Owners of private pools want the floor, the walls and the waterline cleaned without hauling a cable or hose about. They need a cordless pool cleaning robot: put it in the water, press one button, and lift it out when it has finished. It brushes the surfaces, draws in leaves, grit and fine dirt, and keeps them until the owner empties it.

It works in chlorinated or salted water and then stands in the sun. People may be near it, so the voltage must be safe in a pool and fingers must not reach the pump's blades, even while the filter is being emptied. It must not run out of the water. Emptying needs no tools, and the parts that wear on the pool must be replaceable without opening the electrics. When lifted, the robot must shed its water quickly, because one person carries it.

It is a middle-priced product, and it has to look good beside a pool. Processes and suppliers are open.

| Target | Value |
|---|---|
| Yearly volume | 20,000 |
| Pool | up to 120 m², 3 m deep; floor, walls and waterline |
| Running time | 3 h per charge |
| Power | 80 W at most |
| Voltage, fully charged | 30 V DC at most (limit for equipment in pool water) |
| Water filtered | at least 10 m³/h |
| Finest dirt held | 200 µm or finer |
| Debris | 1 kg wet; room for 2.5 litres |
| Outside size | 400 long, 430 wide, 270 mm high at most |
| Mass, dry | 9.5 kg at most |
| Lifting | 150 N by one hand, full of water; 20 mm of room for the fingers |
| Draining | within 30 s of lifting |
| Electrics | IP68 |
| Finger safety | 12 mm test finger kept from the blades, filter in or out |

# The design

Sizes are in mm; x is forward, z is up from the floor.

**1. What holds the robot to a wall**

On a wall, weight under water pulls the robot down and only friction holds it. I let the hull flood, keep just the electrics dry, and add foam until about 1 N of weight is left. The pump throws its water out of the top, so the reaction presses the robot on to the surface.

- At an expected 13 m³/h (3.6 kg/s), the 62 bore less the 14 hub passes water at 1.26 m/s: 3.6 × 1.26 = 4.5 N. The grille's bars speed the jet up; I estimate 5.4 N.
- Drag at 0.17 m/s on 0.08 m² is 0.5 × 1000 × 0.08 × 0.17² = 1.2 N.
- The friction needed is (1 + 1.2) / 5.4, about 0.4.

Four wheels with one driven axle would put only about half of that press on driven rubber and need a friction of 0.8. So each side gets a TPU track over two wheels 190 apart, and the whole press counts.

**2. One dry box, three shafts**

Separate pods for pump, drives and battery would each need a lid seal and cables between them. One PBT-GF30 box amidships holds the motors, battery and main board, with one flange seal and three shafts leaving it. Each shaft has two pressure-rated lip seals.

The two track motors lie across the box, end to end. From the centre outwards come the box wall at 121, the seal tower to 136.5, the side frame at 141, the gears from 147.5, the track from 150 to 185 and the wheel cover at 191. That makes 382 wide.

The pump motor stands upright just behind the track motors, with its impeller straight above at z = 172 to 191 and the outlet at 223. Above the impeller the water needs no bend.

At 3 m the water presses with 0.03 MPa. The box cover's roof spans 98 and is 3.8 thick, but only 3.0 at the fittings' holes: 0.75 × 0.03 × 98² / 3.0² = 24 MPa. Tripled at a hole's edge this is 72 MPa. Glass-filled PBT breaks at about 130 MPa when new, but creep, weld lines and repeated dives lower that. The roof must be checked against the grade's long-term data, and thickened at the holes if it falls short.

**3. Energy for three hours under 30 V**

Eight lithium-ion cells in series reach 33.6 V when full, which is over the limit. Seven reach 29.4 V.

I estimate 1.3 A for the pump, 0.25 A for each track and 0.05 A for the boards: 1.85 A × 25.2 V = 47 W. One string of seven would last half the time, so I take two in parallel: 25.2 V × 6.4 Ah = 161 Wh. Nine tenths of that lasts 3.1 h. How hot the pack gets in the sun must be measured against its supplier's limit.

**4. Tracks and brush from the same two motors**

The brush has two halves. Motors of their own would add two gearmotors of 330 g and two more sealed shafts. Instead each front wheel carries an inner ring of 86 teeth, module 1.5. The motor's pinion of 18 drives it through an idler of 24, and the ring drives a brush gear of 14.

- Speed: 107 rpm × 18/86 = 22 rpm at the wheel. With 92 track teeth of 5 pitch that is 10 m/min. The brush turns at 22 × 86/14, about 135 rpm.
- Torque needed: I allow at most 0.3 N m for a brush half, which is 0.3 × 86/14 = 1.8 N m at the wheel. Weight and drag add 2.2 N × 0.073 m / 2 = 0.08 N m.
- Torque available: 0.6 N m × 86/18 = 2.9 N m before losses. I rate the drive at 2.0.
- Coverage: 10 m/min × 0.25 m of brush covers 120 m² in about 50 minutes.

Wheels turn on acetal bushes 34 long, under nearly the whole track. The track is moulded 1 % short and stretched on, which saves a tensioner.

**5. Making the water pass the filter**

Water enters a 140 × 26 slot in the belly at about 1 m/s, lifts a silicone flap and passes a 180 µm mesh from inside to outside. The flap closes when the pump stops and keeps the dirt in. A rubber scraper behind the slot reaches to 3 above the floor.

The pump would rather draw through gaps. A rib on each side frame narrows the gap to the tub to 0.2, and a curb under the lid lies on the basket's rim. The basket lifts out at the top; a bottom hatch would have meant turning over a wet robot.

**6. Fingers and blades**

No rod thicker than 10.95 passes the grille's openings. The middle hexagon sets this: 1 wider across its flats, it would leave only 0.05 to a 12 finger, and mouldings vary by more. The openings round it pass 10.4 at most. Round the impeller's intake stand 22 bars, 8 apart, which still guard it when the basket is out.

**7. Lifting 150 N and letting the water go**

The handle sits at the front, so the tail hangs down. Six openings of 18.6 × 12.6 in the tail let the water out behind two hanging rubber flaps, which suction keeps shut in use. A trough under the grip leaves 25 for the fingers.

Three screws a side hold the handle. The front pair stands in its corners, 25 behind the middle of the grip, with a rib from each boss to the outer wall. I estimate 32 MPa in the ASA and 4.6 of give. ASA yields at about 45 MPa, and a factor of 1.4 is too little for a jerk after years of sun, when 15 kg could fall on a foot. So the strength for 150 N is missed. Before they are tooled, the handle and the shell's ledge under it must be reinforced until 150 N causes 15 MPa at most, a third of yield. Which walls, ribs or steel insert more than halve the stress, in the grip and round the screws, has still to be worked out.

Four small rollers on the tail and four under the belly carry the hull over edges.

**8. Lid and controls**

The smoked polycarbonate lid swings 108° on two arms, past its balance, so it stays open while both hands lift the basket. The button opens the main switch without the controller. A water probe lets the drives run only when submerged. The charging socket has a screw cap with an O-ring.

**Making, at 20,000 a year**

- Injection moulding for nearly all plastics; the volume pays for moulds with slides.
- ASA for the painted-looking skin and covers, because it stands in the sun. The polycarbonate lid, sensor window and socket cap need UV-stabilised grades, not yet chosen. ABS for tub, duct and brush cores.
- PBT-GF30 where stiffness and true seats matter: box, side frames, motor mounts, impeller. Seal seats are reamed after moulding.
- Acetal for wheels, gears and bushes, which run wet without grease.
- Drive shafts in 316 stainless, turned and then ground for bearing and seals. The bought pump shaft is hardened 420, which pits in salt water and would then wear its seals; it must change to a steel that is also hard but resists salt water. The aluminium heat plate under the cover's roof is stamped.
- EPDM flaps are pressed, the inlet flap is die-cut, and the floats are blown in closed moulds.
- Bought: motors, pack, seals, bearings, switch, socket, connectors, mesh and screws.

**Assembly and service**

1. Press bearings and seals into the box; fit pack and track motors.
2. Fit pump motor, board and fittings to the cover. Motor and battery leads have loops, so they plug in with the cover held 100 above the box. Screw down and leak-test.
3. Add impeller, duct and the two upper floats; fit rollers, flaps, scraper and lower floats to the tub; screw the box in.
4. Fit brush, front floats, side frames, rear shell and basket.
5. Build up the front shell with handle, sensor, controls and lid. Plug in its three leads, which have 4, 3 and 6 poles and cannot be swapped.
6. Clip in the grille and screw the shells to the side frames; then fit gears, wheels, tracks and covers.

Tracks come off after the snap-on covers. Brush rings are open at a seam and peel off in place. No cable crosses a moving joint.

**Check against the brief**

The model's handle and the ledge under it are not yet reinforced.

| Target | Verdict |
|---|---|
| 20,000 a year | met by the processes; cost not worked out |
| 120 m², walls and waterline | time enough for the floor; walls missed with sand aboard; coverage and climbing to be tested |
| 3 m depth, IP68 | to be tested once the pump shaft's steel is changed and the roof checked |
| 3 h | 3.1 h by estimate; to be tested |
| 80 W | controller must cap it; to be tested |
| 30 V | met, 29.4 V |
| 10 m³/h | 13 expected; to be tested |
| 200 µm | met by the mesh, 180 µm; leaks round it to be tested |
| 1 kg, 2.5 litres | volume met, about 2.8 litres; carrying 1 kg to be tested |
| Size | met, about 356 × 382 × 245 |
| 9.5 kg | met, 8.3 kg |
| 150 N, 20 mm | room met, 25 mm; strength missed, 32 MPa where 15 is allowed; to be tested once reinforced |
| Drains in 30 s | to be tested |
| Test finger | intake met; grille has 1.05 in hand, to be tested on mouldings |

Trade-offs and open points:

- With more than some tens of grams of sand in the basket, the robot stays on the floor. So the controller must do walls and waterline first, from an empty basket; how much grit it gathers on the way there and between climbs has to be tested. Unless the pump gets more thrust, the buyer must be asked whether this will do.
- The foam is worked out only to about 1 N either way and must be trimmed on a prototype.
- A slippery wall with a friction under 0.4 will not be climbed. If the buyer's pools have such walls, which I have yet to ask, the tread must grip better.
- The handle gives visibly under full load, though less once reinforced.

design.py (build123d, millimetres) builds the pieces and their assembly, and ends with product, the parts list, where each made piece names the folder of its shop programs. Its other words: bodies: what moves as one, the first standing still; joins: how the copies of a body hold; joints: a tree, each at 0 in the pose drawn; after: joints that move first; holds_by: the pair that keeps a setting, or hand, or load; stops: copies that meet at the end of a range; couples: gears, screws, belts and cables; cables: drawn only; order: each copy with the way it comes from, and how far; show: about six seconds of the product at work; comes_out: pulls right out; limbs: a latch, tab or flap that bends as part of its piece; yearly: how many are made in a year; spec: the ratings, loads, sizes and flows of such a product; drives: what moves each axis; tools: tool points with their payload. Part 1 of 3:

FILE: design.py
"""Cordless tracked pool cleaner. X forward, Y left, Z up; the origin is on the floor, midway between the four wheels."""

import math
from functools import cache

from build123d import *


# ---- Running gear
WHEELBASE = 190
AXLE_X = WHEELBASE / 2
AXLE_Z = 82
HULL_Y = 147  # the hull's side, next to the track
TRACK_Y = (150, 185)
COVER_Y = 191
TOOTH_PITCH = 5  # inner teeth of the track, along the middle of its back, when it is on the wheels
WHEEL_TEETH = 92
PITCH_R = WHEEL_TEETH * TOOTH_PITCH / math.tau
TOOTH_H, BELT_T = 2.2, 3.6
TRACK_GRIP = 2  # the track is moulded 1 % short, which gives it 30 N of tension; it is drawn as moulded, and the wheels stand so far into its ends
MOULDED_RUN = WHEELBASE - 2 * TRACK_GRIP
BELT_R = (PITCH_R - BELT_T / 2, PITCH_R + BELT_T / 2)
TREAD_RIBS = 62
HUBCAP_R = 72.5  # its rim is the track's outer flange
SIDE_COVER_R = 74.5  # its hollows round the wheels

# ---- Skin. A ring is half a U-shaped line round the hull, from its open end on the right side to the centre line.
WALL = 2.5
SEAM_X = -12  # lid and rear shell end here, front shell and handle begin
SEAM = 0.5  # half the gap
REAR_SEAM_Z = 82
FRONT_SEAM_Z = 104
LIP_Z = 117  # the front shell's edge over the brush
FENDER_IN_Y = 132
REAR_FENDER = [(-169.6, 60), (-169.3, 82), (-168, 100), (-164.5, 117), (-157, 135), (-147, 147), (-134, 154), (-115, 160), (-82, 165), (-45, 168), (10, 170)]
FRONT_FENDER = [(168, 80), (167, 104), (163, 124), (154, 140), (140, 154), (122, 164), (100, 170), (60, 174), (20, 176), (-30, 178)]
FRONT_FENDER_IN = [(169, 80), (168, 104), (164.5, 125), (156, 142), (142, 157), (124, 168), (101, 176), (60, 182), (20, 185), (-30, 187)]
REAR_FACE_X = -166.5
REAR_FACE_Y = 132
SILL = [(-180, 127), (-158, 135), (-145, 143), (-122, 154), (-82, 161), (-45, 164), (10, 167)]
LID_RINGS = [
    [(5, -147.3, 118), (-45, -146, 118), (-88, -142, 118), (-124, -134, 118), (-146, -118, 118), (-156, -76, 118), (-159, 0, 118)],
    [(5, -145, 178), (-45, -143.5, 176), (-88, -139.5, 173), (-122, -131.5, 167), (-144, -116, 160), (-154, -75, 152), (-157, 0, 149)],
    [(5, -133.5, 187), (-45, -131, 183), (-88, -127, 179), (-119, -120, 174), (-139, -105, 168), (-149, -68, 162), (-152, 0, 160)],
    [(5, -131, 198), (-45, -126, 193), (-86, -120, 187), (-116, -112, 182), (-135, -97, 177), (-146, -63, 173), (-149, 0, 171)],
    [(5, -114, 214), (-45, -108, 208), (-84, -102, 202), (-111, -95, 196), (-129, -80, 190), (-141, -52, 185), (-145, 0, 183)],
    [(5, -76, 226), (-42, -72, 223), (-74, -66, 219), (-99, -60, 214), (-117, -50, 208), (-128, -31, 203), (-132, 0, 201)],
    [(5, -62, 244), (-40, -59, 244), (-68, -54, 244), (-89, -48, 244), (-103, -39, 244), (-112, -24, 244), (-116, 0, 244)],
]
LID_CROWN = [(-165, 176), (-137, 192), (-113, 203), (-89, 211), (-65, 217), (-40, 220.5), (-11, 222.5), (15, 223)]
DECK_CROWN = [(-45, 221), (-11, 222.5), (15, 223), (50, 222.5), (74, 220.5), (92, 215), (108, 205), (124, 190)]
HANDLE_CROWN = [(-45, 216), (-11, 217), (30, 216), (70, 216.5), (105, 220), (135, 222.5), (175, 224)]
DECK_BLENDS = [(12, (97, 0, 213)), (10, (103, 0, 204)), (14, (111, 0, 191))]
FRONT_BLENDS = [(6, (160, 0, 141)), (3, (98, 146, 171)), (1, (160, 0, 142.5))]  # chin, fenders, window recess
LID_BLENDS = [(4, (-157, 0, 149)), (4, (-149, 0, 171)), (5, (-145, 0, 183)), (6, (-140, 0, 191))]
REAR_BLENDS = [(3, (-156, 146, 137))]
HANDLE_BLENDS = [(2, (149, 0, 223)), (2, (133, 0, 222))]
DECK_PANEL, SHOULDER = [(94, 202), (66, 230)], 1.8  # half of the deck's raised middle, seen from the front, and the step down from it
CROWN_R = 1400  # the fall of the top toward the sides
LEDGE_Z = 195
SCOOP = [(72, 183), (89, 196), (89, 230)]  # half of the trough under the handle, seen from the front: 25 of room for the fingers
SCOOP_LIP_X = 134  # ahead of this the window is its floor
NOSE_RINGS = [
    [(-25, -138, 96), (40, -137, 96), (102, -135, 96), (143, -128, 96), (163, -110, 96), (167.5, -68, 96), (167.5, 0, 96)],
    [(-25, -134, 176), (40, -132, 172), (99, -130, 162), (137, -121, 150), (156, -103, 142), (160, -65, 141), (160.5, 0, 141)],
    [(-25, -129, 201), (40, -127, 201), (94, -125, 201), (119, -115, 201), (132, -96, 201), (138, -60, 201), (139, 0, 201)],
]
DECK_RINGS = [
    [(-45, -102, 176), (20, -101, 176), (66, -100, 176), (100, -96, 176), (119, -82, 176), (128, -49, 176), (130, 0, 176)],
    [(-45, -94.5, 191), (20, -93.5, 191), (60, -92.5, 191), (88, -89, 191), (102, -77, 191), (109, -47, 191), (111, 0, 191)],
    [(-45, -93, 214), (20, -92, 214), (57, -90, 211), (81, -86, 207), (94, -74, 205), (101, -46, 204), (103, 0, 204)],
    [(-45, -74, 229), (20, -74, 229), (52, -73, 229), (69, -70, 229), (78, -61, 229), (83, -38, 229), (85, 0, 229)],
]
HANDLE_OUTER = [
    [(-25, -138, 188), (40, -135, 188), (105, -131, 188), (136, -119, 188), (154, -95, 188), (162, -55, 188), (164, 0, 188)],
    [(-25, -99, 229), (40, -98, 229), (96, -98, 229), (120, -94, 229), (136, -79, 229), (144, -47, 229), (146, 0, 229)],
]
HANDLE_INNER = [
    [(-25, -95.3, 186), (40, -94.4, 186), (88, -93, 186), (110, -89, 186), (124, -74, 186), (130, -43, 186), (132, 0, 186)],
    [(-25, -96.5, 231), (40, -95.6, 231), (89, -94.5, 231), (111, -90.5, 231), (125.5, -75, 231), (131.5, -44, 231), (133.5, 0, 231)],
]
HANDLE_ARCH = [(175, 150), (175, LEDGE_Z), (106, LEDGE_Z), (62, 208)]  # its underside, seen from the front
WINDOW_RINGS = [
    [(110, -118, 136), (134, -107, 136), (150, -88, 136), (156, -62, 136), (158, -30, 136), (158.5, 0, 136)],
    [(110, -114, 176), (128, -103, 176), (143, -86, 176), (150.5, -61, 176), (153.5, -30, 176), (154, 0, 176)],
    [(110, -106, 188), (122, -96, 188), (132, -81, 188), (138, -58, 188), (140, -29, 188), (141, 0, 188)],
]
WINDOW_OUTLINE = [(76, 148), (89, 180)]  # half of it, seen from the front
WINDOW_RECESS = [(80, 142), (111, 215)]
WINDOW_BACK_X = 120
WINDOW_WALL = 2
WELD_RIDGE = 0.5  # energy director under the window's rim, drawn before it melts
LID_POCKET = [(15, -166), (-45, -158), (-90, -144), (-125, -134.8), (-146.7, -118.6), (-156.8, -76), (-159.8, 0)]
MOUTH = [(15, -132), (-45, -131), (-88, -128), (-122, -123), (-141, -111), (-148, -74), (-149, 0)]
LATCH_RECESS = [(24, 99), (61, 148)]
RECESS_X = -152.5
TONGUE = [(36.5, 118), (52, 138)]
TONGUE_X = (-166.5, -159)  # at its tip and its root
TONGUE_T, HOOK_DEPTH, LATCH_OPEN = 1.1, 1.2, 8
CATCH_Y, CATCH_X, CATCH_Z = 34, -158, 127
HANDLE_VENTS = [(100, 105, 0), (140, 51, 90)]
TRIM_OUTER = [(5, -84), (-40, -81), (-72, -76), (-100, -68), (-121, -58), (-133, -39), (-137, 0)]
TRIM_INNER = [(5, -73), (-40, -69), (-66, -64), (-92, -55), (-107, -45), (-116, -28), (-119, 0)]
LID_PANEL = [(5, -66), (-40, -62), (-65, -57), (-88, -49), (-101, -39), (-109, -23), (-111, 0)]
PUMP_X = 11
GRILLE_R, GRILLE_Z = 34, 223.1
GRILLE_WEB = (21, 7.22)  # radii of its two hexagons; no 12 mm finger passes
GRILLE_TAB = (10, 20)  # width, and depth of its barb
CONTROL_X, CONTROL_Y = 68, 57  # button on the right, socket on the left
COLLAR_R = 39.5
STEP_Z, STEP_W, STEP_Y = (212, 214.2), 8, 70
PAD_Z = 220.8  # seat of the charging socket
WELL_Z = 214  # floor of the button's well
BUTTON_D, BUTTON_Z, BUTTON_TRAVEL = 28, 226.5, 1.5
CAP_Z = 245
CAP_THREAD = (22, 1.5, 9)  # diameter, pitch, length
PANEL_HOLE, PANEL_T = 12.3, 3.8  # for fittings with a thread M12 x 1
RING_SEAT = (14.4, 0.8)  # diameter and depth, for an O-ring 12 x 1
TETHER_X = 90
SKIRT_CUT = [(-161, 60), (-158, 92), (-141, 116), (143, 116), (157, 96), (158, 60)]
SKIRT_SCREW_X, SKIRT_SCREW_Z = (-120, -70, 70, 120), 128
HANDLE_SCREWS = [(4, 111), (46, 110), (115, 105)]  # the front pair stands in the corners, next to the grip
HANDLE_PILOTS = (14, 14, 17.5)  # depths to which their bosses are cored
HANDLE_RIB = (1.3, 60)  # ties each front boss to the outer wall: thickness at its foot, and angle from straight ahead
LINER_SCREW = (140, 28)
SENSOR_SCREW = (108, 36, 171)
SENSOR_BOARD = (126, 110, 22, 164)  # its x, length, height and middle z
SENSOR_PORT_Y, SENSOR_PLUG_Y = 67, 41
RECEIVER_Z, HOOD_D, HOOD_BORE = 167, 16, 9
LAMP_Z = 158
TRIM_PEGS = [(-24, 76.5, 220), (-68, 70, 214.5), (-108, 55, 204), (-126, 18, 197.5)]
TRIM_PEG_D, TRIM_HEAD = 3, (5.2, 1.4)  # heat-staked under the lid

# ---- Lid hinge
PIVOT = (20, 208)  # x, z
LID_OPEN = 108  # past the point of balance, so that it stays open
ARM_Y, ARM_W, ARM_SPOKE = 82, 12, 5
ARM_R = (36, 42)
ARM_SWEEP = LID_OPEN - 6
ARM_FOOT_Z = (201.5, 207)
ARM_SCREW_X = (-28.5, -37.5)
BRACKET_Y, BRACKET_Z, BRACKET_SPAN, BRACKET_T = 70, 210, 13, 5
PIN_D, PIN_L = 5, 24

# ---- Gears
MODULE = 1.5
RING_TEETH, IDLER_TEETH, PINION_TEETH, BRUSH_TEETH = 86, 24, 18, 14
GEAR_Y = (147.5, 154.6)
FRONT_AXLE = (AXLE_X, AXLE_Z)
PINION_R, PINION_ANGLE = 42, 165
IDLER_R = MODULE * (RING_TEETH - IDLER_TEETH) / 2
PINION_TO_IDLER = MODULE * (IDLER_TEETH + PINION_TEETH) / 2
IDLER_ANGLE = PINION_ANGLE + math.degrees(math.acos((IDLER_R**2 + PINION_R**2 - PINION_TO_IDLER**2) / (2 * IDLER_R * PINION_R)))
BRUSH_ANGLE = -44
BRUSH_OFFSET = MODULE * (RING_TEETH - BRUSH_TEETH) / 2
STUB_D, STUB_END_Y = 20, 181
BUSH_D = 24
IDLER_STUB_D, IDLER_STUB_Y = 9, (145.5, 155.1)
PLAY = 0.3  # running fits between mouldings
CLOSE_PLAY = 0.2  # of wheels, idlers and rollers on their axles
SEAT_DRAFT = 0.75  # of moulded axles and the bores that run on them

# ---- Brush
BRUSH_R = 45  # its fins bend 0.5 on the floor
BRUSH_Y = (5, 129)
BRUSH_RINGS, BRUSH_FINS = 5, 20
CORE_R = 25
SPLINES, SLIT = (-126, -18, 18, 126), 1.2  # angles of the dovetails that lock the sleeve, and its seam between two of them
JOURNAL_D = 16
END_BEARING_R = 31
END_BEARING_SCREWS = (100, 172)  # angles on a radius of 19
SUPPORT_SCREW_X = (128, 146)

# ---- Chassis
TUB_Y = 132
FLOOR_Z, TUB_WALL = 18, 3
TAIL_R, TAIL_CENTRE = 56, (-110, 74)
HOOD_X, HOOD_Z = 85, 96
PLATE_Y = (141, 143.5)
CHEEK_R = 73.5
FRAME_SCREWS, FRAME_HOLE = [(-135, 55), (-60, 30), (60, 30), (132, 90)], 4.4
FRAME_RIB_Y, FRAME_RIB_R = 133.5, 17.5
DAM_X, DAM_Z = 73, (38, 102.5)  # the rib that shuts the gap between tub and frame
SIDE_COVER_POST_Z, SIDE_COVER_POST_Y, SIDE_COVER_SPIGOT = (56, 108), 177, 6.2
CLIP_X, CLIP_Y, CLIP_W = 17.5, 166, 8  # the frame's two clips for the side cover
ROLLER_D, ROLLER_W, ROLLER_AXLE_D = 14, 9, 3.5
ROLLERS = [(24, 1), (103.5, -1)]  # y, and the side on which the axle's screw stands
KEEPER, KEEPER_HEAD = 12.8, 7.5
AXLE_EAR, AXLE_EAR_T, AXLE_TIP, ROLLER_HUB = 8.4, 2, 9.7, 5.3
REAR_ROLLER, BELLY_ROLLER = (-163.2, 65.5), (-114, 20.3)
FLAP_Y, FLAP_W, FLAP_TEETH, FLAP_TAB = 64, 91, 6, 64
FLAP_PEG_Z, FLAP_PEG_PITCH = 51, 24
INLET_X, INLET = -77, (26, 140)
SCRAPER_X, SCRAPER_L = -97, 150
SCRAPER_SECTION = [(0.6, 3), (1, FLOOR_Z - 1.5), (2.5, FLOOR_Z - 1.5), (2.5, FLOOR_Z), (1, FLOOR_Z), (1, FLOOR_Z + TUB_WALL), (1.6, FLOOR_Z + TUB_WALL), (1.6, FLOOR_Z + TUB_WALL + 0.6), (0.6, FLOOR_Z + TUB_WALL + 2.5)]  # half of it
POSTS = [(-8, 85), (66, 85)]  # under the motor box
POST_Z = 50
POST_CUP, POST_FLATS, POST_HOLE = 8.6, 8.1, 4.4  # the cups leave room for shrinkage; flats in the front pair locate the box fore and aft
FLOOR_RIBS = (-66, -42, -15, 15, 42, 66)
FLOAT, FLOAT_PEG, FLOAT_PEG_PITCH = (90, 22, 42), (4.4, 15), 60
FLOATS = [(128, 66, 90), (5, 114, 0), (30, 114, 0)]  # x, y and turn: on the hood, on the floor and on the motor box, so that the robot lies level

# ---- Basket
BASKET_X, BASKET_Y = (-146, -44), 116  # at the height of its highest rim
BASKET_Z, BASKET_WALL, BASKET_BEAD = 33, 2, 2
BASKET_RIM = [(-152, 146, 146, 157), (-132, 152, 153, 162), (-100, 169, 176, 186), (-68, 183, 200, 205), (-38, 186, 208, 211)]  # x, then z at the side, at y = 72 and in the middle
BASKET_ROWS = [(42, 120), (125, 181)]
CHIMNEY_Z, BASKET_FOOT_Z = 62, FLOOR_Z + TUB_WALL + 0.1
INLET_FLAP, INLET_FLAP_T, INLET_FLAP_HOLE = (34, 146), 1.5, 3.2
STUD_D, STUD_HEAD = 3, (5.5, 1.5)  # the studs that are heat-staked over it

# ---- Motor box
BOX_X, BOX_Y, BOX_WALL = (-24, 82), 121, 3.8
BOX_Z, SHELF_Z, FLANGE_Z, COVER_Z = 27, 64, 126, 142
SUMP_Y = 72
FLANGE = 12
BOX_RIBS = (-82, -59, -12, 12, 59, 82)
BOX_SCREWS = [(x, y) for x in (BOX_X[0] - 7.5, BOX_X[1] + 7.5) for y in (-105, -36, 36, 105)] + [(x, y) for x in (-2, 30, 76) for y in (-BOX_Y - 7.5, BOX_Y + 7.5)]
SEAL_D, SEAL_W, SHAFT_D = 16, 5, 8
SEAL_TRACK_D = 7.92  # within the seals' h11, and clear of the bearing that passes over it
TOWER_D, SEAT_L = 22.6, 17
PINION_FLAT, IMPELLER_FLAT = 2, 3  # from the shaft's axis
BEARING_Y, BEARING_SEAT = 119.5, 15.95
GEARBOX_Y, MOUNT_Z, MOUNT_SCREW = 96, 77, (13, 109)
MOUNT_W, MOUNT_FOOT, MOUNT_KEY = 42, 4, (3, 1.5)
GEARBOX_D, SADDLE_Y = 37, 74.5
COUPLING_Y, COUPLING_D, MOTOR_SHAFT_D = (102, 116), 12, 6
SET_SCREW_Y = 108
BATTERY = (70, 132, 38)
BATTERY_X = 29
STRAP_Y = 79
HEAT_PLATE = (29, 90, 74, 2)  # x, length, width, thickness
HEAT_PLATE_CORNER = 5
PUMP_SPIGOT, PUMP_COLLAR = 18.1, (22, 1.7)  # bore, diameter and height of the collar that centres the pump motor on its seals
PUMP_FACE_Z, PUMP_EAR = COVER_Z - BOX_WALL - HEAT_PLATE[3], 30
TOWER_Z, PUMP_SEAT_L = 153, 11
IMPELLER_Z, IMPELLER_R, IMPELLER_PITCH = (172, 191), 30, 52
DUCT_Z, DUCT_R, DUCT_EAR = (162, 218), 31, 45
GUARD_BARS = 22  # round the intake; 8 between them
PORTS = {"Charge connector": (38, -86), "Button connector": (44, -58), "Sensor connector": (64, -86), "Water probe": (10, -68), "Relief valve": (-5, -91)}  # in the cover
CONNECTOR_NOSE, PLUG_L, PORT_DEPTH = 7, 30, 11
MAIN_BOARD = (29, 76, 90, 74, 131)  # x, y, length, width, z of its bare side
BOARD_INSET, BOARD_CORNER = 4.5, 3
ANTENNA = (-10, -60)  # under the cover's roof
PLUGS = {"J1": (-27, 30.5), "J2": (-9, -31), "J3": (-9, -19), "J4": (-27, -30), "J5": (-39, 22), "J6": (-10, 16), "J7": (-12, 28), "J8": (14, 30)}  # x, y from its middle; they look down into the box


# ---------------------------------------------------------------- shapes that several pieces use
def slope(degrees):
    return math.tan(math.radians(degrees))


def less(depth):
    """What a moulded seat loses in radius over that depth."""
    return depth * slope(SEAT_DRAFT)


def polar(radius, degrees, centre=(0, 0)):
    return centre[0] + radius * math.cos(math.radians(degrees)), centre[1] + radius * math.sin(math.radians(degrees))


def both_sides(half):
    """A U-shaped run of points from its right half."""
    return [Vector(*p) for p in half] + [Vector(p[0], -p[1], *p[2:]) for p in half[-2::-1]]


def stations(points):
    """Spline parameters that follow the distances between the points."""
    run = [0]
    for a, b in zip(points, points[1:]):
        run.append(run[-1] + math.sqrt((b - a).length))
    return run


def dome(rings, inset=0):
    """A body of ruled bands through rings, the first and last of them level; inset moves every band inward."""
    grid = [both_sides(ring) for ring in rings]
    knots, last, wires = stations(grid[1]), len(grid[0]) - 1, []
    hand = 1 if grid[0][last // 2].X > grid[0][0].X else -1
    for k, ring in enumerate(grid):
        moved = []
        for i, point in enumerate(ring):
            along = (ring[min(i + 1, last)] - point).normalized() if i == 0 else (point - ring[i - 1]).normalized()
            if 0 < i < last:
                along += (ring[i + 1] - point).normalized()
            normals = [along.cross(grid[j + 1][i] - grid[j][i]).normalized() * hand for j in (k - 1, k) if 0 <= j < len(grid) - 1]
            if len(normals) == 2:
                step = (normals[0] + normals[1]) / (1 + normals[0].dot(normals[1]))
            else:
                level = Vector(normals[0].X, normals[0].Y, 0)
                step = level / level.dot(level)
            moved.append(point - Vector(0 if i in (0, last) else step.X, step.Y, step.Z) * inset)
        wires.append(Wire([Edge.make_spline(moved, parameters=knots), Edge.make_line(moved[-1], moved[0])]))
    return Solid.make_loft(wires, ruled=True)


def inward(line, inset):
    """A side line (x, z) moved square to itself, toward the inside of the hull."""
    points, hand = [Vector(x, 0, z) for x, z in line], 1 if line[-1][0] > line[0][0] else -1
    ways = [(points[min(i + 1, len(points) - 1)] - p).normalized() + (p - points[i - 1]).normalized() if 0 < i < len(points) - 1 else points[1] - p if i == 0 else p - points[-2] for i, p in enumerate(points)]
    return [p + Vector(way.Z, 0, -way.X).normalized() * inset * hand for p, way in zip(points, ways)]


def side_outline(line, inset, y, floor=40):
    """The closed outline under a side line, at y."""
    points = [p + Vector(0, y, 0) for p in inward(line, inset)]
    corners = [points[-1], Vector(points[-1].X, y, floor), Vector(points[0].X, y, floor), points[0]]
    return Wire([Edge.make_spline(points, parameters=stations([Vector(*p) for p in line])), *(Edge.make_line(a, b) for a, b in zip(corners, corners[1:]))])


def under(line, inset=0, half=170):
    """All that lies under a side line."""
    return Solid.extrude(Face(side_outline(line, inset, -half)), (0, 2 * half, 0))


def crown(line, inset=0, half=150):
    """All that lies under a top whose centre line is given and which falls toward the sides."""
    fall, sections = half**2 / (2 * CROWN_R), []
    for p in inward(line, inset):
        corners = [p + Vector(0, half, -fall), Vector(p.X, half, 100), Vector(p.X, -half, 100), p + Vector(0, -half, -fall)]
        sections.append(Wire([Edge.make_bezier(corners[3], p + Vector(0, 0, fall), corners[0]), *(Edge.make_line(a, b) for a, b in zip(corners, corners[1:]))]))
    return Solid.make_loft(sections)


def plan(half, inset=0, z0=60, z1=260, lean=0):
    """An upright prism on a U-shaped plan; its top is wider by the share lean."""
    return dome([[(x, y, z0) for x, y in half], [(x + (x - half[0][0]) * lean, y * (1 + lean), z1) for x, y in half]], inset)


def block(x, y, z):
    """A box between two values on each axis."""
    return Solid.make_box(*(abs(b - a) for a, b in (x, y, z)), Plane((min(x), min(y), min(z))))


def shrunk(corners, inset):
    """A polygon with every side moved inward."""
    points = [Vector(*p) for p in corners]
    hand = math.copysign(1, sum(p.cross(q).Z for p, q in zip(points, points[1:] + points[:1])))
    normals = [Vector(0, 0, hand).cross(q - p).normalized() for p, q in zip(points, points[1:] + points[:1])]
    moved = [p + (normals[i - 1] + normals[i]) * (inset / (1 + normals[i - 1].dot(normals[i]))) for i, p in enumerate(points)]
    return [(p.X, p.Y) for p in moved]


def prism(axis, corners, a, b, radius=0, draft=0, inset=0):
    """A polygon drawn across an axis (X: y, z; Y: x, z; Z: x, y) and run from a to b along it; with draft it narrows toward b."""
    place = {"X": lambda u, v, w: (w, u, v), "Y": lambda u, v, w: (u, w, v), "Z": lambda u, v, w: (u, v, w)}[axis]

    def outline(at, step):
        face = Face(Wire.make_polygon([place(u, v, at) for u, v in shrunk(corners, step)]))
        return face.fillet_2d(max(radius - step, 0.3), face.vertices()) if radius else face

    if not draft:
        return Solid.extrude(outline(a, inset), place(0, 0, b - a))
    return Solid.make_loft([outline(a, inset).outer_wire(), outline(b, inset + abs(b - a) * slope(draft)).outer_wire()], ruled=True)


def oblong(u, v):
    """The corners of a rectangle between two values on each of its axes."""
    return [(u[0], v[0]), (u[1], v[0]), (u[1], v[1]), (u[0], v[1])]


def about(middle, size):
    return middle - size / 2, middle + size / 2


def mirrored(half):
    """A symmetric polygon (y, z) from its half."""
    return [*half, *((-y, z) for y, z in reversed(half))]


def rod(start, way, length, d, draft=0):
    """A cylinder from start along way; with draft it narrows as it goes."""
    plane = Plane(Vector(*start), z_dir=way)
    if not draft:
        return Solid.make_cylinder(d / 2, length, plane)
    return Solid.make_cone(d / 2, d / 2 - length * slope(draft), length, plane)


def pilot(start, way, length, screw):
    """The cored hole for a thread-forming screw."""
    return rod(start, way, length, PILOT[screw] + less(length), SEAT_DRAFT)


def turned(profile):
    """A closed line of (radius, z) revolved about Z."""
    return Solid.revolve(Face(Wire.make_polygon([(r, 0, z) for r, z in profile])), 360, Axis.Z)


def gear_face(teeth, addendum=1.0, dedendum=1.25, backlash=0.15):
    """Involute teeth of 20 degrees, the first on +X."""
    pitch = MODULE * teeth / 2
    base, tip, root = pitch * math.cos(math.radians(20)), pitch + addendum * MODULE, pitch - dedendum * MODULE
    involute = lambda r: math.tan(a := math.acos(min(base / r, 1))) - a
    half = lambda r: math.degrees((math.pi * MODULE / 2 - backlash) / (2 * pitch) + involute(pitch) - involute(r))
    foot, edges = max(base, root), []
    for k in range(teeth):
        at = lambda r, side, step=0: polar(r, (k + step) * 360 / teeth + side * half(r))
        edges += [Edge.make_three_point_arc(*(at(r, side) for r in (foot, (foot + tip) / 2, tip))) for side in (-1, 1)]
        edges += [Edge.make_line(at(tip, -1), at(tip, 1)), Edge.make_line(at(root, 1), at(root, -1, 1))]
        edges += [Edge.make_line(at(root, side), at(foot, side)) for side in (-1, 1) if foot > root]
    face = Face(Wire(edges))
    return face if face.normal_at().Z > 0 else -face


def flatted(d, flat, z0, z1):
    """A round with one flat, on its +X side."""
    return (rod((0, 0, z0), UP, z1 - z0, d) - block((flat, d), (-d, d), (z0 - 1, z1 + 1))).solid()


UP, DOWN, AHEAD, BACK = (0, 0, 1), (0, 0, -1), (1, 0, 0), (-1, 0, 0)
SIDES = (-1, 1)  # right, left
PILOT = {2.9: 2.3, 3.5: 2.8, 4.2: 3.3}  # cored holes for thread-forming screws
CLEAR = {2.9: 3.3, 3.5: 3.9, 4.2: 4.6}
PINION = polar(PINION_R, PINION_ANGLE, FRONT_AXLE)
IDLER = polar(IDLER_R, IDLER_ANGLE, FRONT_AXLE)
BRUSH = polar(BRUSH_OFFSET, BRUSH_ANGLE, FRONT_AXLE)
FLOAT_AT = [Location((x, side * y, z), turn) for (x, y, turn), z in zip(FLOATS, (HOOD_Z + TUB_WALL, FLOOR_Z + TUB_WALL, COVER_Z)) for side in SIDES]


# ---------------------------------------------------------------- the skin: outer bodies; inset gives the room inside
def blended(body, *blends):
    """The body with some of its edges rounded; each blend is a radius and the middle of an edge, and of its mirror image."""
    for radius, (x, y, z) in blends:
        edges = [min(body.edges(), key=lambda edge: (edge @ 0.5 - Vector(x, side * y, z)).length) for side in (SIDES if y else [1])]
        body = body.solid().fillet(radius, edges)
    return body


def flank_y(z):
    return HULL_Y + 0.5 - (z - 30) * slope(0.6)


def flanks(inset):
    """The room between the hull's two sides, which lean in by their draft."""
    return prism("X", mirrored([(flank_y(z) - inset, z) for z in (30, 260)]), -200, 200)


def skirt_cut(lift=0, y=(139, 175)):
    """What is cut from the shells' skirts behind the wheels."""
    return [prism("Y", SKIRT_CUT, side * y[0], side * y[1], inset=-lift) for side in SIDES]


def latch_recess(inset):
    back = prism("Y", [(-200, 90), (RECESS_X - 0.5 + inset, 90), (RECESS_X + 0.3 + inset, 160), (-200, 160)], -90, 90)
    return prism("X", mirrored(LATCH_RECESS), -190, RECESS_X + 4, draft=1, inset=-inset - 0.6) & back


def catch_windows():
    return [prism("X", oblong(about(side * CATCH_Y, 9.2), (CATCH_Z - 7.5, CATCH_Z)), CATCH_X - 1, RECESS_X, draft=0.6) for side in SIDES]


@cache
def rear_body(inset):
    with BuildPart() as pocket:
        add(plan(LID_POCKET, -inset, 120, 200, 0.006))
        add(under(SILL, inset, 190), mode=Mode.SUBTRACT)
    with BuildPart() as body:
        add(under(REAR_FENDER, inset))
        add(flanks(inset), mode=Mode.INTERSECT)
        add(prism("X", oblong((-REAR_FACE_Y - inset, REAR_FACE_Y + inset), (30, 150)), -190, -150) & prism("Y", [(-195, 20), (REAR_FACE_X - 2.8 + inset, 20), (REAR_FACE_X + 3.1 + inset, 150), (-195, 150)], -170, 170), mode=Mode.SUBTRACT)
        add(pocket.part, mode=Mode.SUBTRACT)
        add(latch_recess(inset), mode=Mode.SUBTRACT)
    return body.part


@cache
def lid_body(inset):
    with BuildPart() as body:
        add(dome(LID_RINGS, inset))
        add(crown(LID_CROWN, inset), mode=Mode.INTERSECT)
    return body.part


@cache
def front_body(inset):
    with BuildPart() as recess:
        add(prism("X", mirrored(WINDOW_RECESS), 100, 190, radius=16, inset=-inset))
        add(dome([[(x - 10 * (x < 0) - 3, y, z) for x, y, z in ring] for ring in NOSE_RINGS], inset), mode=Mode.SUBTRACT)
    with BuildPart() as nose:
        add(dome(NOSE_RINGS, inset))
        add(block((-60, 200), (-160, 160), (60, LEDGE_Z - inset)), mode=Mode.INTERSECT)
        add([recess.part, prism("X", mirrored(SCOOP), 60, 200, radius=8, inset=-inset)], mode=Mode.SUBTRACT)
    with BuildPart() as deck:
        add(dome(DECK_RINGS, inset))
        add(crown(DECK_CROWN, inset), mode=Mode.INTERSECT)
    with BuildPart() as shoulders:
        add(block((-40, 100), (-100, 100), (DECK_PANEL[0][1] + 1, 225)))
        add([crown(DECK_CROWN, SHOULDER + inset), prism("X", mirrored([(y - inset * math.sqrt(2), z) for y, z in DECK_PANEL]), -50, 110)], mode=Mode.SUBTRACT)
    with BuildPart() as body:
        add(Solid.make_loft([side_outline(line, inset * 1.1, y) for line, y in ((FRONT_FENDER, -HULL_Y - 1), (FRONT_FENDER_IN, -FENDER_IN_Y), (FRONT_FENDER_IN, FENDER_IN_Y), (FRONT_FENDER, HULL_Y + 1))], ruled=True))
        add(flanks(inset), mode=Mode.INTERSECT)
        add(nose.part)
        add(deck.part if inset else blended(deck.part, *DECK_BLENDS))
        add([shoulders.part, rod((CONTROL_X, -CONTROL_Y, 230), DOWN, 230 - WELL_Z + inset, BUTTON_D + 2 + 2 * inset, 1)], mode=Mode.SUBTRACT)
    return body.part


@cache
def handle_body(inset):
    with BuildPart() as body:
        add(dome(HANDLE_OUTER, inset))
        add(crown(HANDLE_CROWN, inset), mode=Mode.INTERSECT)
        add(dome([[(x - 5 * (x < 0), y, z) for x, y, z in ring] for ring in HANDLE_INNER], -inset), mode=Mode.SUBTRACT)
        add(prism("Y", [(-40, 180), (SEAM_X + SEAM - 0.2 + inset, 180), (SEAM_X + SEAM + 0.6 + inset, 240), (-40, 240)], -170, 170), mode=Mode.SUBTRACT)
    return body.part


def handle_arch(lift=0):
    """All that lies under the handle."""
    return prism("X", mirrored(HANDLE_ARCH), -60, 200, radius=0, inset=-lift)


def window_outline(inset, x=(WINDOW_BACK_X + WELD_RIDGE, 170), draft=1):
    return prism("X", mirrored(WINDOW_OUTLINE), *x, radius=11, draft=draft, inset=inset)


def window_opening():
    return window_outline(-0.25, (WINDOW_BACK_X + 3, 200), -0.6) + prism("X", oblong(about(0, 2 * SCOOP[0][0] + 8), (WINDOW_OUTLINE[1][1] - 5, LEDGE_Z)), SCOOP_LIP_X, 200, draft=-0.6)


@cache
def window_body(inset):
    with BuildPart() as body:
        add(window_outline(inset))
        add(dome(WINDOW_RINGS, inset), mode=Mode.INTERSECT)
    return body.part


def skirt_holes(sign):
    return [rod((x, side * 140, SKIRT_SCREW_Z), (0, side, 0), 10, CLEAR[3.5]) for x in SKIRT_SCREW_X if x * sign > 0 for side in SIDES]


def lip_cut(lift=0):
    """The opening for the brush in the front shell."""
    return prism("X", mirrored([(TUB_Y + 1.5 + lift, 60), (TUB_Y + 0.3 + lift, LIP_Z + lift)]), 145, 200)


def lid_stop_z(x):
    """The height at x of the hinge arm's spoke when the lid is open."""
    rise = math.radians(LID_OPEN - ARM_SWEEP)
    return PIVOT[1] + (PIVOT[0] - x) * math.tan(rise) + ARM_SPOKE / 2 / math.cos(rise)


# ---------------------------------------------------------------- shells, lid and handle
def make_front_shell():
    with BuildPart() as keep:
        add(block((SEAM_X + SEAM, 200), (-170, 170), (FRONT_SEAM_Z, 240)))
        add(rod((PUMP_X, 0, 205), UP, 35, 2 * COLLAR_R))
    with BuildPart() as inside:
        for side in SIDES:
            add([rod((PIVOT[0] + dx, side * BRACKET_Y, BRACKET_Z), UP, 20, 7.2, -0.7) for dx in (-BRACKET_SPAN, BRACKET_SPAN)])
            add(rod((SENSOR_SCREW[0], side * SENSOR_SCREW[1], SENSOR_SCREW[2]), UP, 40, 6.5, -0.7))
            add(prism("Z", oblong((-4, -2.2), about(side * (ARM_Y - 1), ARM_W + 2)), lid_stop_z(-4), 226, draft=-0.7))
        add(rod((CONTROL_X, CONTROL_Y, PAD_Z - 4), UP, 8, 23, -2))
        add(front_body(WALL / 2), mode=Mode.INTERSECT)
    (low, high), edge = STEP_Z, SEAM_X + SEAM
    section = [(-2.1, low), (STEP_W, low), (STEP_W, high), (0.5, high), (0.1, 230), (-2.5, 230)]
    with BuildPart() as step:  # the shelf under the lid's front edge
        add(prism("Y", [(edge - out, z) for out, z in section], -STEP_Y, STEP_Y))
        add(rod((PUMP_X, 0, 200), UP, 40, 2 * COLLAR_R - 2), mode=Mode.SUBTRACT)
        add(Pos(PUMP_X, 0) * turned([(COLLAR_R + out, z) for out, z in section]) & prism("Z", oblong((-60, edge + 1.5), about(0, 120)), 200, 240, draft=-1))
        add(prism("Z", oblong((-60, 20), about(0, 2 * STEP_Y - 2)), 200, 240, draft=1), mode=Mode.INTERSECT)
        add(crown(DECK_CROWN, WALL / 2), mode=Mode.INTERSECT)
    with BuildPart() as shell:
        add(blended(front_body(0), *FRONT_BLENDS))
        add(keep.part, mode=Mode.INTERSECT)
        add(rod((CONTROL_X, CONTROL_Y, PAD_Z), DOWN, 5, 30, -1))
        add(front_body(WALL), mode=Mode.SUBTRACT)
        add(inside.part)
        add(step.part)
        add([rod((CONTROL_X, CONTROL_Y, PAD_Z), UP, 4, 33), rod((CONTROL_X, CONTROL_Y, PAD_Z - 4), DOWN, 4, 22)], mode=Mode.SUBTRACT)
        add([*skirt_cut(), lip_cut(), window_opening(), *skirt_holes(1)], mode=Mode.SUBTRACT)
        add([rod((PUMP_X, 0, 205), UP, 30, 2 * DUCT_R + 1.6), rod((TETHER_X, CONTROL_Y, 200), UP, 30, 2.4)], mode=Mode.SUBTRACT)
        for side in SIDES:
            add(rod((CONTROL_X, side * CONTROL_Y, 205), UP, 30, PANEL_HOLE), mode=Mode.SUBTRACT)
            add([rod((x, side * y, LEDGE_Z - 5), UP, 8, CLEAR[3.5]) for x, y in HANDLE_SCREWS], mode=Mode.SUBTRACT)
            add([pilot((PIVOT[0] + dx, side * BRACKET_Y, BRACKET_Z), UP, 8.5, 2.9) for dx in (-BRACKET_SPAN, BRACKET_SPAN)], mode=Mode.SUBTRACT)
            add(pilot((SENSOR_SCREW[0], side * SENSOR_SCREW[1], SENSOR_SCREW[2]), UP, 17.5, 2.9), mode=Mode.SUBTRACT)
    return shell.part


def make_rear_shell():
    with BuildPart() as shell:
        add(blended(rear_body(0), *REAR_BLENDS))
        add(block((-200, SEAM_X - SEAM), (-170, 170), (REAR_SEAM_Z, 240)), mode=Mode.INTERSECT)
        add(rear_body(WALL), mode=Mode.SUBTRACT)
        add([plan(MOUTH, 0, 120, 200), *skirt_cut(), *skirt_holes(-1)], mode=Mode.SUBTRACT)
        for side in SIDES:  # catches: a sloping roof over a window
            add(prism("Y", [(RECESS_X + 1, CATCH_Z + 8.5), (CATCH_X, CATCH_Z + 3), (CATCH_X, CATCH_Z - 11), (RECESS_X + 1, CATCH_Z - 13)], *about(side * CATCH_Y, 14)))
        add(catch_windows(), mode=Mode.SUBTRACT)
        add(prism("Y", [(RECESS_X + 1, 135.5), (RECESS_X - 1.7, 137), (RECESS_X - 1.7, 137.9), (RECESS_X + 1, 138.3)], *about(0, 2 * CATCH_Y)))  # lip against the lid's rear wall
    return shell.part


def tongue_plane():
    tip, root = (Vector(x, 0, z) for x, (_, z) in zip(TONGUE_X, TONGUE))
    return Plane(tip, x_dir=(0, 1, 0), z_dir=Vector(0, 1, 0).cross(root - tip)), (root - tip).length


def make_lid():
    with BuildPart() as curb:  # lies on the basket's rim, where the pump's suction presses it, so that the water must pass the mesh
        for way, mode in ((-1, Mode.ADD), (1, Mode.SUBTRACT)):
            add(Solid.make_loft([basket_outline(BASKET_X[0], BASKET_X[1] - 0.4, BASKET_Y - 1.2, z, way * half) for z, half in ((140, 0.45), (225, 1.25))], ruled=True), mode=mode)
        add(basket_rim(0.04), mode=Mode.SUBTRACT)
        add(lid_body(WALL / 2), mode=Mode.INTERSECT)
    with BuildPart() as bosses:
        add([rod((x, side * ARM_Y, ARM_FOOT_Z[1]), UP, 20, 6.4, -0.7) for x in ARM_SCREW_X for side in SIDES])
        add(lid_body(WALL / 2), mode=Mode.INTERSECT)
    with BuildPart() as panel:
        add(plan(LID_PANEL, 0, 190, 240))
        add(crown(LID_CROWN, -0.8), mode=Mode.INTERSECT)
    plane, length = tongue_plane()
    with BuildPart() as lid:
        add(blended(lid_body(0), *LID_BLENDS))
        add(panel.part)
        add([block((SEAM_X - SEAM, 30), (-170, 170), (100, 250)), rod((PUMP_X, 0, 100), UP, 150, 2 * (COLLAR_R + 1)), under(SILL, -0.1, 190)], mode=Mode.SUBTRACT)
        with BuildSketch(plane):
            Polygon(*mirrored([(TONGUE[0][0], 0), (TONGUE[1][0], length), (TONGUE[1][0] - 8, length + 5)]), align=None)
        extrude(amount=TONGUE_T)
        with BuildSketch(plane):  # its root runs into the wall
            Polygon(*mirrored([(TONGUE[1][0] - 1, length + 0.4), (TONGUE[1][0] - 8, length + 4.8)]), align=None)
        extrude(amount=5)
        add(prism("Y", [(-159.7, 134.2), (-155, 136.6), (-155, 138.5), (-158.2, 138.5)], -CATCH_Y - 6, CATCH_Y + 6))
        add(lid_body(WALL) - block((-170, -140), (-60, 60), (100, 135)), mode=Mode.SUBTRACT)
        add([bosses.part, curb.part])
        for side in SIDES:  # hooks
            add(prism("Y", [(-165.3, CATCH_Z - 7.5), (CATCH_X + HOOK_DEPTH, CATCH_Z - 2.5), (CATCH_X + HOOK_DEPTH, CATCH_Z - 0.3), (-162.6, CATCH_Z - 0.3)], *about(side * CATCH_Y, 3)))
            add([rod((x, side * ARM_Y, ARM_FOOT_Z[1]), UP, 8, 2.5) for x in ARM_SCREW_X], mode=Mode.SUBTRACT)
            add([rod((x, side * y, 180), UP, 60, TRIM_PEG_D + 0.1) for x, y, _ in TRIM_PEGS], mode=Mode.SUBTRACT)
    return lid.part


def make_lid_trim(head=TRIM_HEAD):
    places = [(x, side * y, z + 3) for x, y, z in TRIM_PEGS for side in SIDES]
    with BuildPart() as pegs:
        add([rod(at, DOWN, 16, head[0], SEAT_DRAFT) for at in places])
        add(crown(LID_CROWN, WALL), mode=Mode.INTERSECT)
        add([rod(at, DOWN, 16, TRIM_PEG_D, SEAT_DRAFT) for at in places])
        add(crown(LID_CROWN, -1), mode=Mode.INTERSECT)
        add(crown(LID_CROWN, WALL + head[1]), mode=Mode.SUBTRACT)
    with BuildPart() as trim:
        add(plan(TRIM_OUTER, 0, 170, 240))
        add(crown(LID_CROWN, -2), mode=Mode.INTERSECT)
        add([plan([(x + 5 * (x > 0), y) for x, y in TRIM_INNER], 0, 160, 250), crown(LID_CROWN, -0.08), block((SEAM_X - SEAM, 30), (-99, 99), (160, 250))], mode=Mode.SUBTRACT)
        add(pegs.part)
    return trim.part

def make_handle():
    (front_x, front_y), (rib_t, rib_angle) = HANDLE_SCREWS[-1], HANDLE_RIB
    with BuildPart() as bosses:
        for side in SIDES:
            add([rod((x, side * y, LEDGE_Z), UP, 35, 7, -0.7) for x, y in HANDLE_SCREWS])
            add(Location((front_x, side * front_y), side * rib_angle) * prism("Z", oblong((0, 20), about(0, rib_t)), LEDGE_Z, 220, draft=-0.5))
            add(rod((LINER_SCREW[0], side * LINER_SCREW[1], HANDLE_ARCH[-1][1] + 4.5), UP, 20, 6, -0.7))
        add(handle_body(WALL / 2), mode=Mode.INTERSECT)
    with BuildPart() as handle:
        add(blended(handle_body(0), *HANDLE_BLENDS))
        add([handle_body(WALL), handle_arch()], mode=Mode.SUBTRACT)
        add(bosses.part)
        for side in SIDES:
            add([pilot((x, side * y, LEDGE_Z), UP, depth, 3.5) for (x, y), depth in zip(HANDLE_SCREWS, HANDLE_PILOTS)], mode=Mode.SUBTRACT)
            add(pilot((LINER_SCREW[0], side * LINER_SCREW[1], HANDLE_ARCH[-1][1]), UP, 12.8, 2.9), mode=Mode.SUBTRACT)
        with BuildSketch(Plane.XY.offset(208)):  # vents let the air out
            with Locations(*(Location((x, side * y), turn) for x, y, turn in HANDLE_VENTS for side in SIDES)):
                RectangleRounded(6.5, 4, 1.2)
        extrude(amount=25, mode=Mode.SUBTRACT)
    return handle.part


def make_handle_liner():
    top = HANDLE_ARCH[-1][1]
    with BuildPart() as liner:
        add(handle_body(WALL + 0.3))
        add(handle_arch(2), mode=Mode.INTERSECT)
        add([handle_arch(), block((-60, 200), (-170, -100), (150, 240)), block((-60, 200), (100, 170), (150, 240))], mode=Mode.SUBTRACT)
        with Locations(*((LINER_SCREW[0], side * LINER_SCREW[1], top) for side in SIDES)):
            Cone(5.2, 4.8, 4.5, align=(Align.CENTER, Align.CENTER, Align.MIN))
            Cylinder(3.1, 5.2, mode=Mode.SUBTRACT)
            Cylinder(CLEAR[2.9] / 2, 12, mode=Mode.SUBTRACT)
    return liner.part


def make_sensor_window():
    with BuildPart() as window:
        add(window_body(0))
        add(window_body(WINDOW_WALL), mode=Mode.SUBTRACT)
        add(prism("X", oblong((-25, 25), about(LAMP_Z, 2.4)), 170, 155.3, radius=1), mode=Mode.SUBTRACT)  # slot over the status lamps
    return window.part


def make_sensor_housing():
    """The welding horn bears on the flat back of its plate, right behind the ridge."""
    back, (board_x, length, _, middle) = WINDOW_BACK_X - WALL, SENSOR_BOARD
    with BuildPart() as housing:
        for x, insets, draft in (((WINDOW_BACK_X, WINDOW_BACK_X + 2.5), (WINDOW_WALL + 0.15, WINDOW_WALL + 1.7), 0), ((WINDOW_BACK_X, WINDOW_BACK_X + WELD_RIDGE), (0.55, WINDOW_WALL - 0.55), 30)):  # lip, ridge
            add(window_outline(insets[0], x, draft) - window_outline(insets[1], x, -draft))
        add(window_outline(0, (back, WINDOW_BACK_X), 0))
        add(rod((back, SENSOR_PORT_Y, middle), BACK, PANEL_T - WALL, 19, 1))
        add([rod((WINDOW_BACK_X, SENSOR_PORT_Y, middle), BACK, depth, d) for d, depth in ((PANEL_HOLE, PANEL_T), RING_SEAT)], mode=Mode.SUBTRACT)
        for side in SIDES:
            y = side * (length / 2 - BOARD_INSET)
            add([rod((WINDOW_BACK_X, y, middle), AHEAD, board_x - WINDOW_BACK_X, 6.6, 1), rod((back, y, middle), BACK, 2, 6.6, 1)])
            add(pilot((board_x, y, middle), BACK, 8.8, 2.9), mode=Mode.SUBTRACT)
            tip, top = SENSOR_SCREW[0] - 5, SENSOR_SCREW[2]
            add(prism("Y", [(back, top), (tip, top), (tip, top - 2.9), (back, top - 3.1)], -80, 80) & prism("X", oblong(about(side * SENSOR_SCREW[1], 14), about(top, 20)), back, tip, draft=1))
            add(rod((SENSOR_SCREW[0], side * SENSOR_SCREW[1], SENSOR_SCREW[2]), DOWN, 3, CLEAR[2.9]), mode=Mode.SUBTRACT)
    return housing.part


def make_sensor_hood():
    """A black tube from the board to the window, which squeezes it: the receiver sees only what comes back from outside."""
    foot = (SENSOR_BOARD[0] + 1.6, 0, RECEIVER_Z)
    with BuildPart() as hood:
        add(rod(foot, AHEAD, 30, HOOD_D, 0.5))
        add(rod(foot, AHEAD, 30, HOOD_BORE, 0.5), mode=Mode.SUBTRACT)
        add(dome(WINDOW_RINGS, WINDOW_WALL - 0.4), mode=Mode.INTERSECT)
    return hood.part


def arm_holes():
    return [rod((x - PIVOT[0], ARM_FOOT_Z[0] - PIVOT[1], 0), (0, 1, 0), 8.5, CLEAR[2.9]) for x in ARM_SCREW_X]


def make_hinge_arm():
    """Built about its pivot, with Y of the sketch up and Z along the pin."""
    (inner, outer), half = ARM_R, ARM_W / 2
    foot = [z - PIVOT[1] for z in ARM_FOOT_Z]
    sector = [(0, foot[1]), (-70, foot[1]), (-70, -70), polar(70, 180 + ARM_SWEEP + 1), polar(5, 180 + ARM_SWEEP + 25)]
    with BuildSketch() as flute:
        with BuildLine():
            CenterArc((0, 0), (inner + outer) / 2, 185, ARM_SWEEP - 10)
        SlotArc(flute.pending_edges[0], 2.6)
        with PolarLocations((inner + outer) / 2, 3, 185 + (ARM_SWEEP - 10) / 4, 3 * (ARM_SWEEP - 10) / 4):  # ribs across it
            Rectangle(4, 1.4, mode=Mode.SUBTRACT)
    with BuildPart() as arm:
        for way in SIDES:
            add(turned([(inner, 0), (outer, 0), (outer - less(half), way * half), (inner + less(half), way * half)]) & prism("Z", sector, 0, way * half, draft=SEAT_DRAFT))
            add(Rot(0, 0, 180 + ARM_SWEEP) * prism("Z", oblong((0, outer - 1), about(0, ARM_SPOKE)), 0, way * half, draft=SEAT_DRAFT))
            add([rod((0, 0, 0), (0, 0, way), half, 11, SEAT_DRAFT), prism("Z", oblong((ARM_SCREW_X[1] - 4 - PIVOT[0], -inner - 1), foot), 0, way * half, draft=SEAT_DRAFT)])
            extrude(Pos(0, 0, way * half) * flute.sketch, amount=half - 1.2, dir=(0, 0, -way), mode=Mode.SUBTRACT)
        Cylinder((PIN_D + 0.25) / 2, ARM_W, mode=Mode.SUBTRACT)
        add(arm_holes(), mode=Mode.SUBTRACT)
    return arm.part


def make_hinge_bracket():
    top, length = BRACKET_Z - PIVOT[1], 2 * (ARM_Y - ARM_W / 2 - PLAY - BRACKET_Y)
    with BuildPart() as bracket:
        add(block(about(0, 2 * BRACKET_SPAN + 9), about(0, 9), (top - BRACKET_T, top)))
        add(rod((0, -length / 2, 0), (0, 1, 0), length, PIN_D + 5))
        add(rod((0, -length / 2, 0), (0, 1, 0), length, PIN_D - 0.06), mode=Mode.SUBTRACT)
        with GridLocations(2 * BRACKET_SPAN, 0, 2, 1):
            Cylinder(CLEAR[2.9] / 2, 10, mode=Mode.SUBTRACT)
    return bracket.part


def make_button():
    """Z = 0 is its top. A bead in its bore snaps into the groove of the switch's plunger."""
    r = BUTTON_D / 2
    with BuildPart() as button:
        add(rod((0, 0, -8), UP, 8, BUTTON_D, 1))
        fillet(button.edges().sort_by(Axis.Z)[-1], 2.5)
        add(turned([(5.5, -8), (r - 1.8, -8), (r - 1.9, -2.8), (r - 2.7, -2), (5.6, -2)]), mode=Mode.SUBTRACT)
        add(turned([(0, -8), (6, -8), (6, -6.5), (4, -6.5), (4, -5.5), (3.55, -5), (3.55, -4.1), (4, -4.1), (4, -2.6), (3.4, -2), (0, -2)]), mode=Mode.SUBTRACT)
    return button.part


def make_socket_cap():
    """Z = 0 is the face that squeezes the O-ring; its rim stops on the socket's flange."""
    height = CAP_Z - PAD_Z - 2.7
    with BuildPart() as cap:
        add(turned([(CAP_THREAD[0] / 2, 0), (13.1, 0), (13.1, -1.2), (14.6, -1.2), (14.3, 10), (12.6, 12), (11.8, height - 1.5), (10.3, height), (0, height), (0, height - 2), (9.6, height - 2), (10, 11.55), (10.25, 11.4), (10.25, CAP_THREAD[2]), (CAP_THREAD[0] / 2, CAP_THREAD[2])]))
        for radius, low, high, ribs in ((14.6, -1.2, 10, 28), (12.3, 10.5, height - 2, 12)):
            with PolarLocations(radius, ribs):
                add(rod((0, 0, low), UP, high - low, 2, 2.5))
    return cap.part


def make_grille():
    """Z = 0 is the underside of its rim."""
    (width, barb), r = GRILLE_TAB, DUCT_R
    with BuildPart() as tabs:  # they snap into the duct's windows
        add(turned([(r - 1.9, -10), (r - 0.4, -10), (r - 0.5, -barb), (r + 0.8, -barb), (r + 0.8, -barb - 0.8), (r - 0.7, -barb - 4), (r - 1.7, -barb - 4)]))
        add(prism("Z", oblong(about(0, width), (-40, 40)), -10, -barb - 4, draft=SEAT_DRAFT), mode=Mode.INTERSECT)
    with BuildPart() as grille:
        add(turned([(r - 1.9, -10), (r - 0.4, -10), (r - 0.1 - less(2), -9), (r - 0.1 + less(7), 0), (GRILLE_R, 0), (GRILLE_R, 1.2), (GRILLE_R - 1.2, 2.4), (r - 1.2, 2.4), (r - 2.1, 1)]))
        add(tabs.part)
        with BuildSketch(Plane.XY.offset(-1)):
            for radius in GRILLE_WEB:
                RegularPolygon(radius + 0.9, 6)
                RegularPolygon(radius - 0.9, 6, mode=Mode.SUBTRACT)
            with PolarLocations((GRILLE_WEB[1] + r - 1.4) / 2, 6):
                Rectangle(r - 1.4 - GRILLE_WEB[1], 1.6)
        extrude(amount=3)
    return grille.part


# ---------------------------------------------------------------- running gear; Z points outward, and is 0 at the track's inner edge
TRACK_W = TRACK_Y[1] - TRACK_Y[0]
GEAR_Z = tuple(y - TRACK_Y[0] for y in GEAR_Y)
HUB_Z = STUB_END_Y - PLAY - TRACK_Y[0]
RIM_R = BELT_R[0] - TOOTH_H  # the tips of the track's teeth
RIM_BORE = 66.4
SIDE_COVER_HALF = RIM_R - 2.5  # of its height between the track's runs
WEB_Z, WHEEL_WEB = GEAR_Z[1] + 0.9, 3
CHANNEL_H = 4.5  # the web steps out over the idler's screw
WHEEL_DRAFT = 0.55


def on_track(share, out, radius=PITCH_R):
    """The point that lies a share of the way round the track's line of that radius, from the middle of its upper run, and out beyond it; and the way out there."""
    lap = MOULDED_RUN + math.pi * radius
    turns, run = divmod(2 * lap * share + MOULDED_RUN / 2, lap)
    way = 90 - math.degrees(max(run - MOULDED_RUN, 0) / radius)
    x, y = polar(radius + out, way, (min(run, MOULDED_RUN) - MOULDED_RUN / 2, 0))
    return ((-x, -y), way + 180) if turns % 2 else ((x, y), way)


def make_track():
    """Its teeth are evenly spaced along the middle of its back, about which it bends, so that they keep one pitch all the way round."""
    count, length, half = round(2 * WHEELBASE / TOOTH_PITCH) + WHEEL_TEETH, 2 * MOULDED_RUN + math.tau * PITCH_R, TRACK_W / 2
    root, tip, height, taper = -BELT_T / 2, -BELT_T / 2 - TOOTH_H, AXLE_Z - BELT_R[1], half * slope(WHEEL_DRAFT)
    teeth = [on_track(k / count + along / length, out)[0] for k in range(count) for along, out in ((-1.5, root), (-0.85, tip), (0.85, tip), (1.5, root))]
    with BuildPart() as rib:
        with BuildSketch(Plane.XZ) as blade:
            Polygon((-1, 0), (height - taper, 0.8), (height, half), (height - taper, TRACK_W - 2.5), (-1, TRACK_W), align=None)
            fillet(blade.vertices().group_by(Axis.X)[1].sort_by(Axis.Y)[0], 2.5)
            fillet(blade.vertices().sort_by(Axis.Y)[-2], 5)
        extrude(amount=2.5, both=True)
        add(Part() + [prism("Z", [(-2, -2), (height + 1, -1.05), (height + 1, 1.05), (-2, 2)], half, end, draft=WHEEL_DRAFT) for end in (0, TRACK_W)], mode=Mode.INTERSECT)
    with BuildPart() as track:
        for level, less_r in ((0, taper), (half, 0), (TRACK_W, taper)):
            with BuildSketch(Plane.XY.offset(level)):
                SlotCenterToCenter(MOULDED_RUN, 2 * (BELT_R[1] - less_r))
        loft(ruled=True)
        with Locations(*(Location(*on_track(k / TREAD_RIBS + 2 / length, 0, BELT_R[1])) for k in range(TREAD_RIBS))):
            add(rib.part)
        add(Solid.make_loft([Wire.make_polygon([(x, y, level) for x, y in shrunk(teeth, -less_r)]) for level, less_r in ((0, taper), (half, 0), (TRACK_W, taper))], ruled=True), mode=Mode.SUBTRACT)
    return track.part


def web_channel(out, z):
    """The section of the step in a wheel's web, from the level z, and wider by out."""
    return [(IDLER_R - 9 - out, z), (IDLER_R - 6.5 - out, z + CHANNEL_H), (IDLER_R + 10.5 + out, z + CHANNEL_H), (IDLER_R + 12 + out, z)]


def make_wheel():
    """All four are alike; the ring gear works in the front ones. The rim's draft leads the track toward the flange."""
    low, web, seat = GEAR_Z[0], WEB_Z, RIM_R + 0.15
    top, hub = TRACK_W - 0.5, BUSH_D / 2
    with BuildPart() as wheel:
        add(turned([(hub - less(0.5), low + 0.5), (hub + 0.5, low), (hub + 2.4, low), (hub + 2.6, web), *web_channel(0, web), (60, web), (60, low), (CHEEK_R, low), (CHEEK_R, -PLAY), (seat, -PLAY), (seat - top * slope(WHEEL_DRAFT), top), (RIM_BORE + 0.3, top),
                    (RIM_BORE - 0.2, top - 2), (RIM_BORE + 0.3, top - 2.5), (RIM_BORE - 0.1, web + WHEEL_WEB), *web_channel(2, web + WHEEL_WEB)[::-1], (hub + 2.6, web + WHEEL_WEB), (hub + 2.3, HUB_Z), (hub - less(HUB_Z - low), HUB_Z)]))
        with BuildSketch(Plane.XY.offset(low)):  # ring gear
            add(gear_face(RING_TEETH, 1.25, 0.7, -0.2))
            Circle(50, mode=Mode.SUBTRACT)
        extrude(amount=web - low, mode=Mode.SUBTRACT)
        with PolarLocations(0, WHEEL_TEETH, 180 / WHEEL_TEETH):  # teeth for the track
            add(prism("Z", [(seat - 1, -1.7), (seat + TOOTH_H - 0.2, -0.85), (seat + TOOTH_H - 0.2, 0.85), (seat - 1, 1.7)], -PLAY, top - 1.5, draft=WHEEL_DRAFT))
        with BuildPart(mode=Mode.PRIVATE) as ribs:
            with PolarLocations(0, 8):
                add(prism("Z", oblong((hub + 1.5, RIM_BORE + 1), about(0, 2.3)), web + 1, top - 8, draft=SEAT_DRAFT))
            add(turned(web_channel(1, web + 0.9)), mode=Mode.SUBTRACT)
        add(ribs.part)
        with PolarLocations(0, 2, 90):  # keys for the cover
            add(prism("Z", oblong((RIM_BORE - 2.2, RIM_BORE + 1), about(0, 2.6)), web + 1, top - 3, draft=SEAT_DRAFT))
        with PolarLocations(math.hypot(SKIRT_SCREW_X[-1] - AXLE_X, SKIRT_SCREW_Z - AXLE_Z), 4, 22.5):  # a driver reaches the shells' screws through these
            add(rod((0, 0, web + CHANNEL_H), UP, WHEEL_WEB, 8), mode=Mode.SUBTRACT)
    return wheel.part


def make_wheel_bush():
    bore, r, low = (STUB_D + CLOSE_PLAY) / 2 - less(1), BUSH_D / 2 + 0.04, GEAR_Z[0]
    with BuildPart() as bush:
        add(turned([(bore + 0.5, low - 1.2), (r + 3, low - 1.2), (r + 3, low), (r, low), (r - less(HUB_Z - low), HUB_Z - 0.6), (r - 0.7, HUB_Z), (bore - less(HUB_Z - low), HUB_Z), (bore, low - 0.7)]))
    return bush.part


def make_wheel_disc():
    with BuildPart() as disc:
        Cylinder(BUSH_D / 2 + 3, 3, align=(Align.CENTER, Align.CENTER, Align.MIN))
        Cylinder(CLEAR[4.2] / 2, 8, mode=Mode.SUBTRACT)
    return disc.part


def dent(top, floor, z, depth, inset):
    """A hollow with sloping sides between two closed outlines, each given by its half; inset gives the back of its wall."""
    wires = []
    for half, level in ((floor, z - depth), (top, z + 0.5)):
        points = shrunk([*half, *((x, -y) for x, y in half[-2:0:-1])], -0.45 * inset)
        wires.append(Wire([Edge.make_spline([(x, y, level - inset) for x, y in points], periodic=True, parameters=list(range(len(points) + 1)))]))
    return Solid.make_loft(wires, ruled=True)


PETAL = [(14, 0), (20, 8.5), (32, 17), (45, 21), (55, 18), (59, 10), (60, 0)]
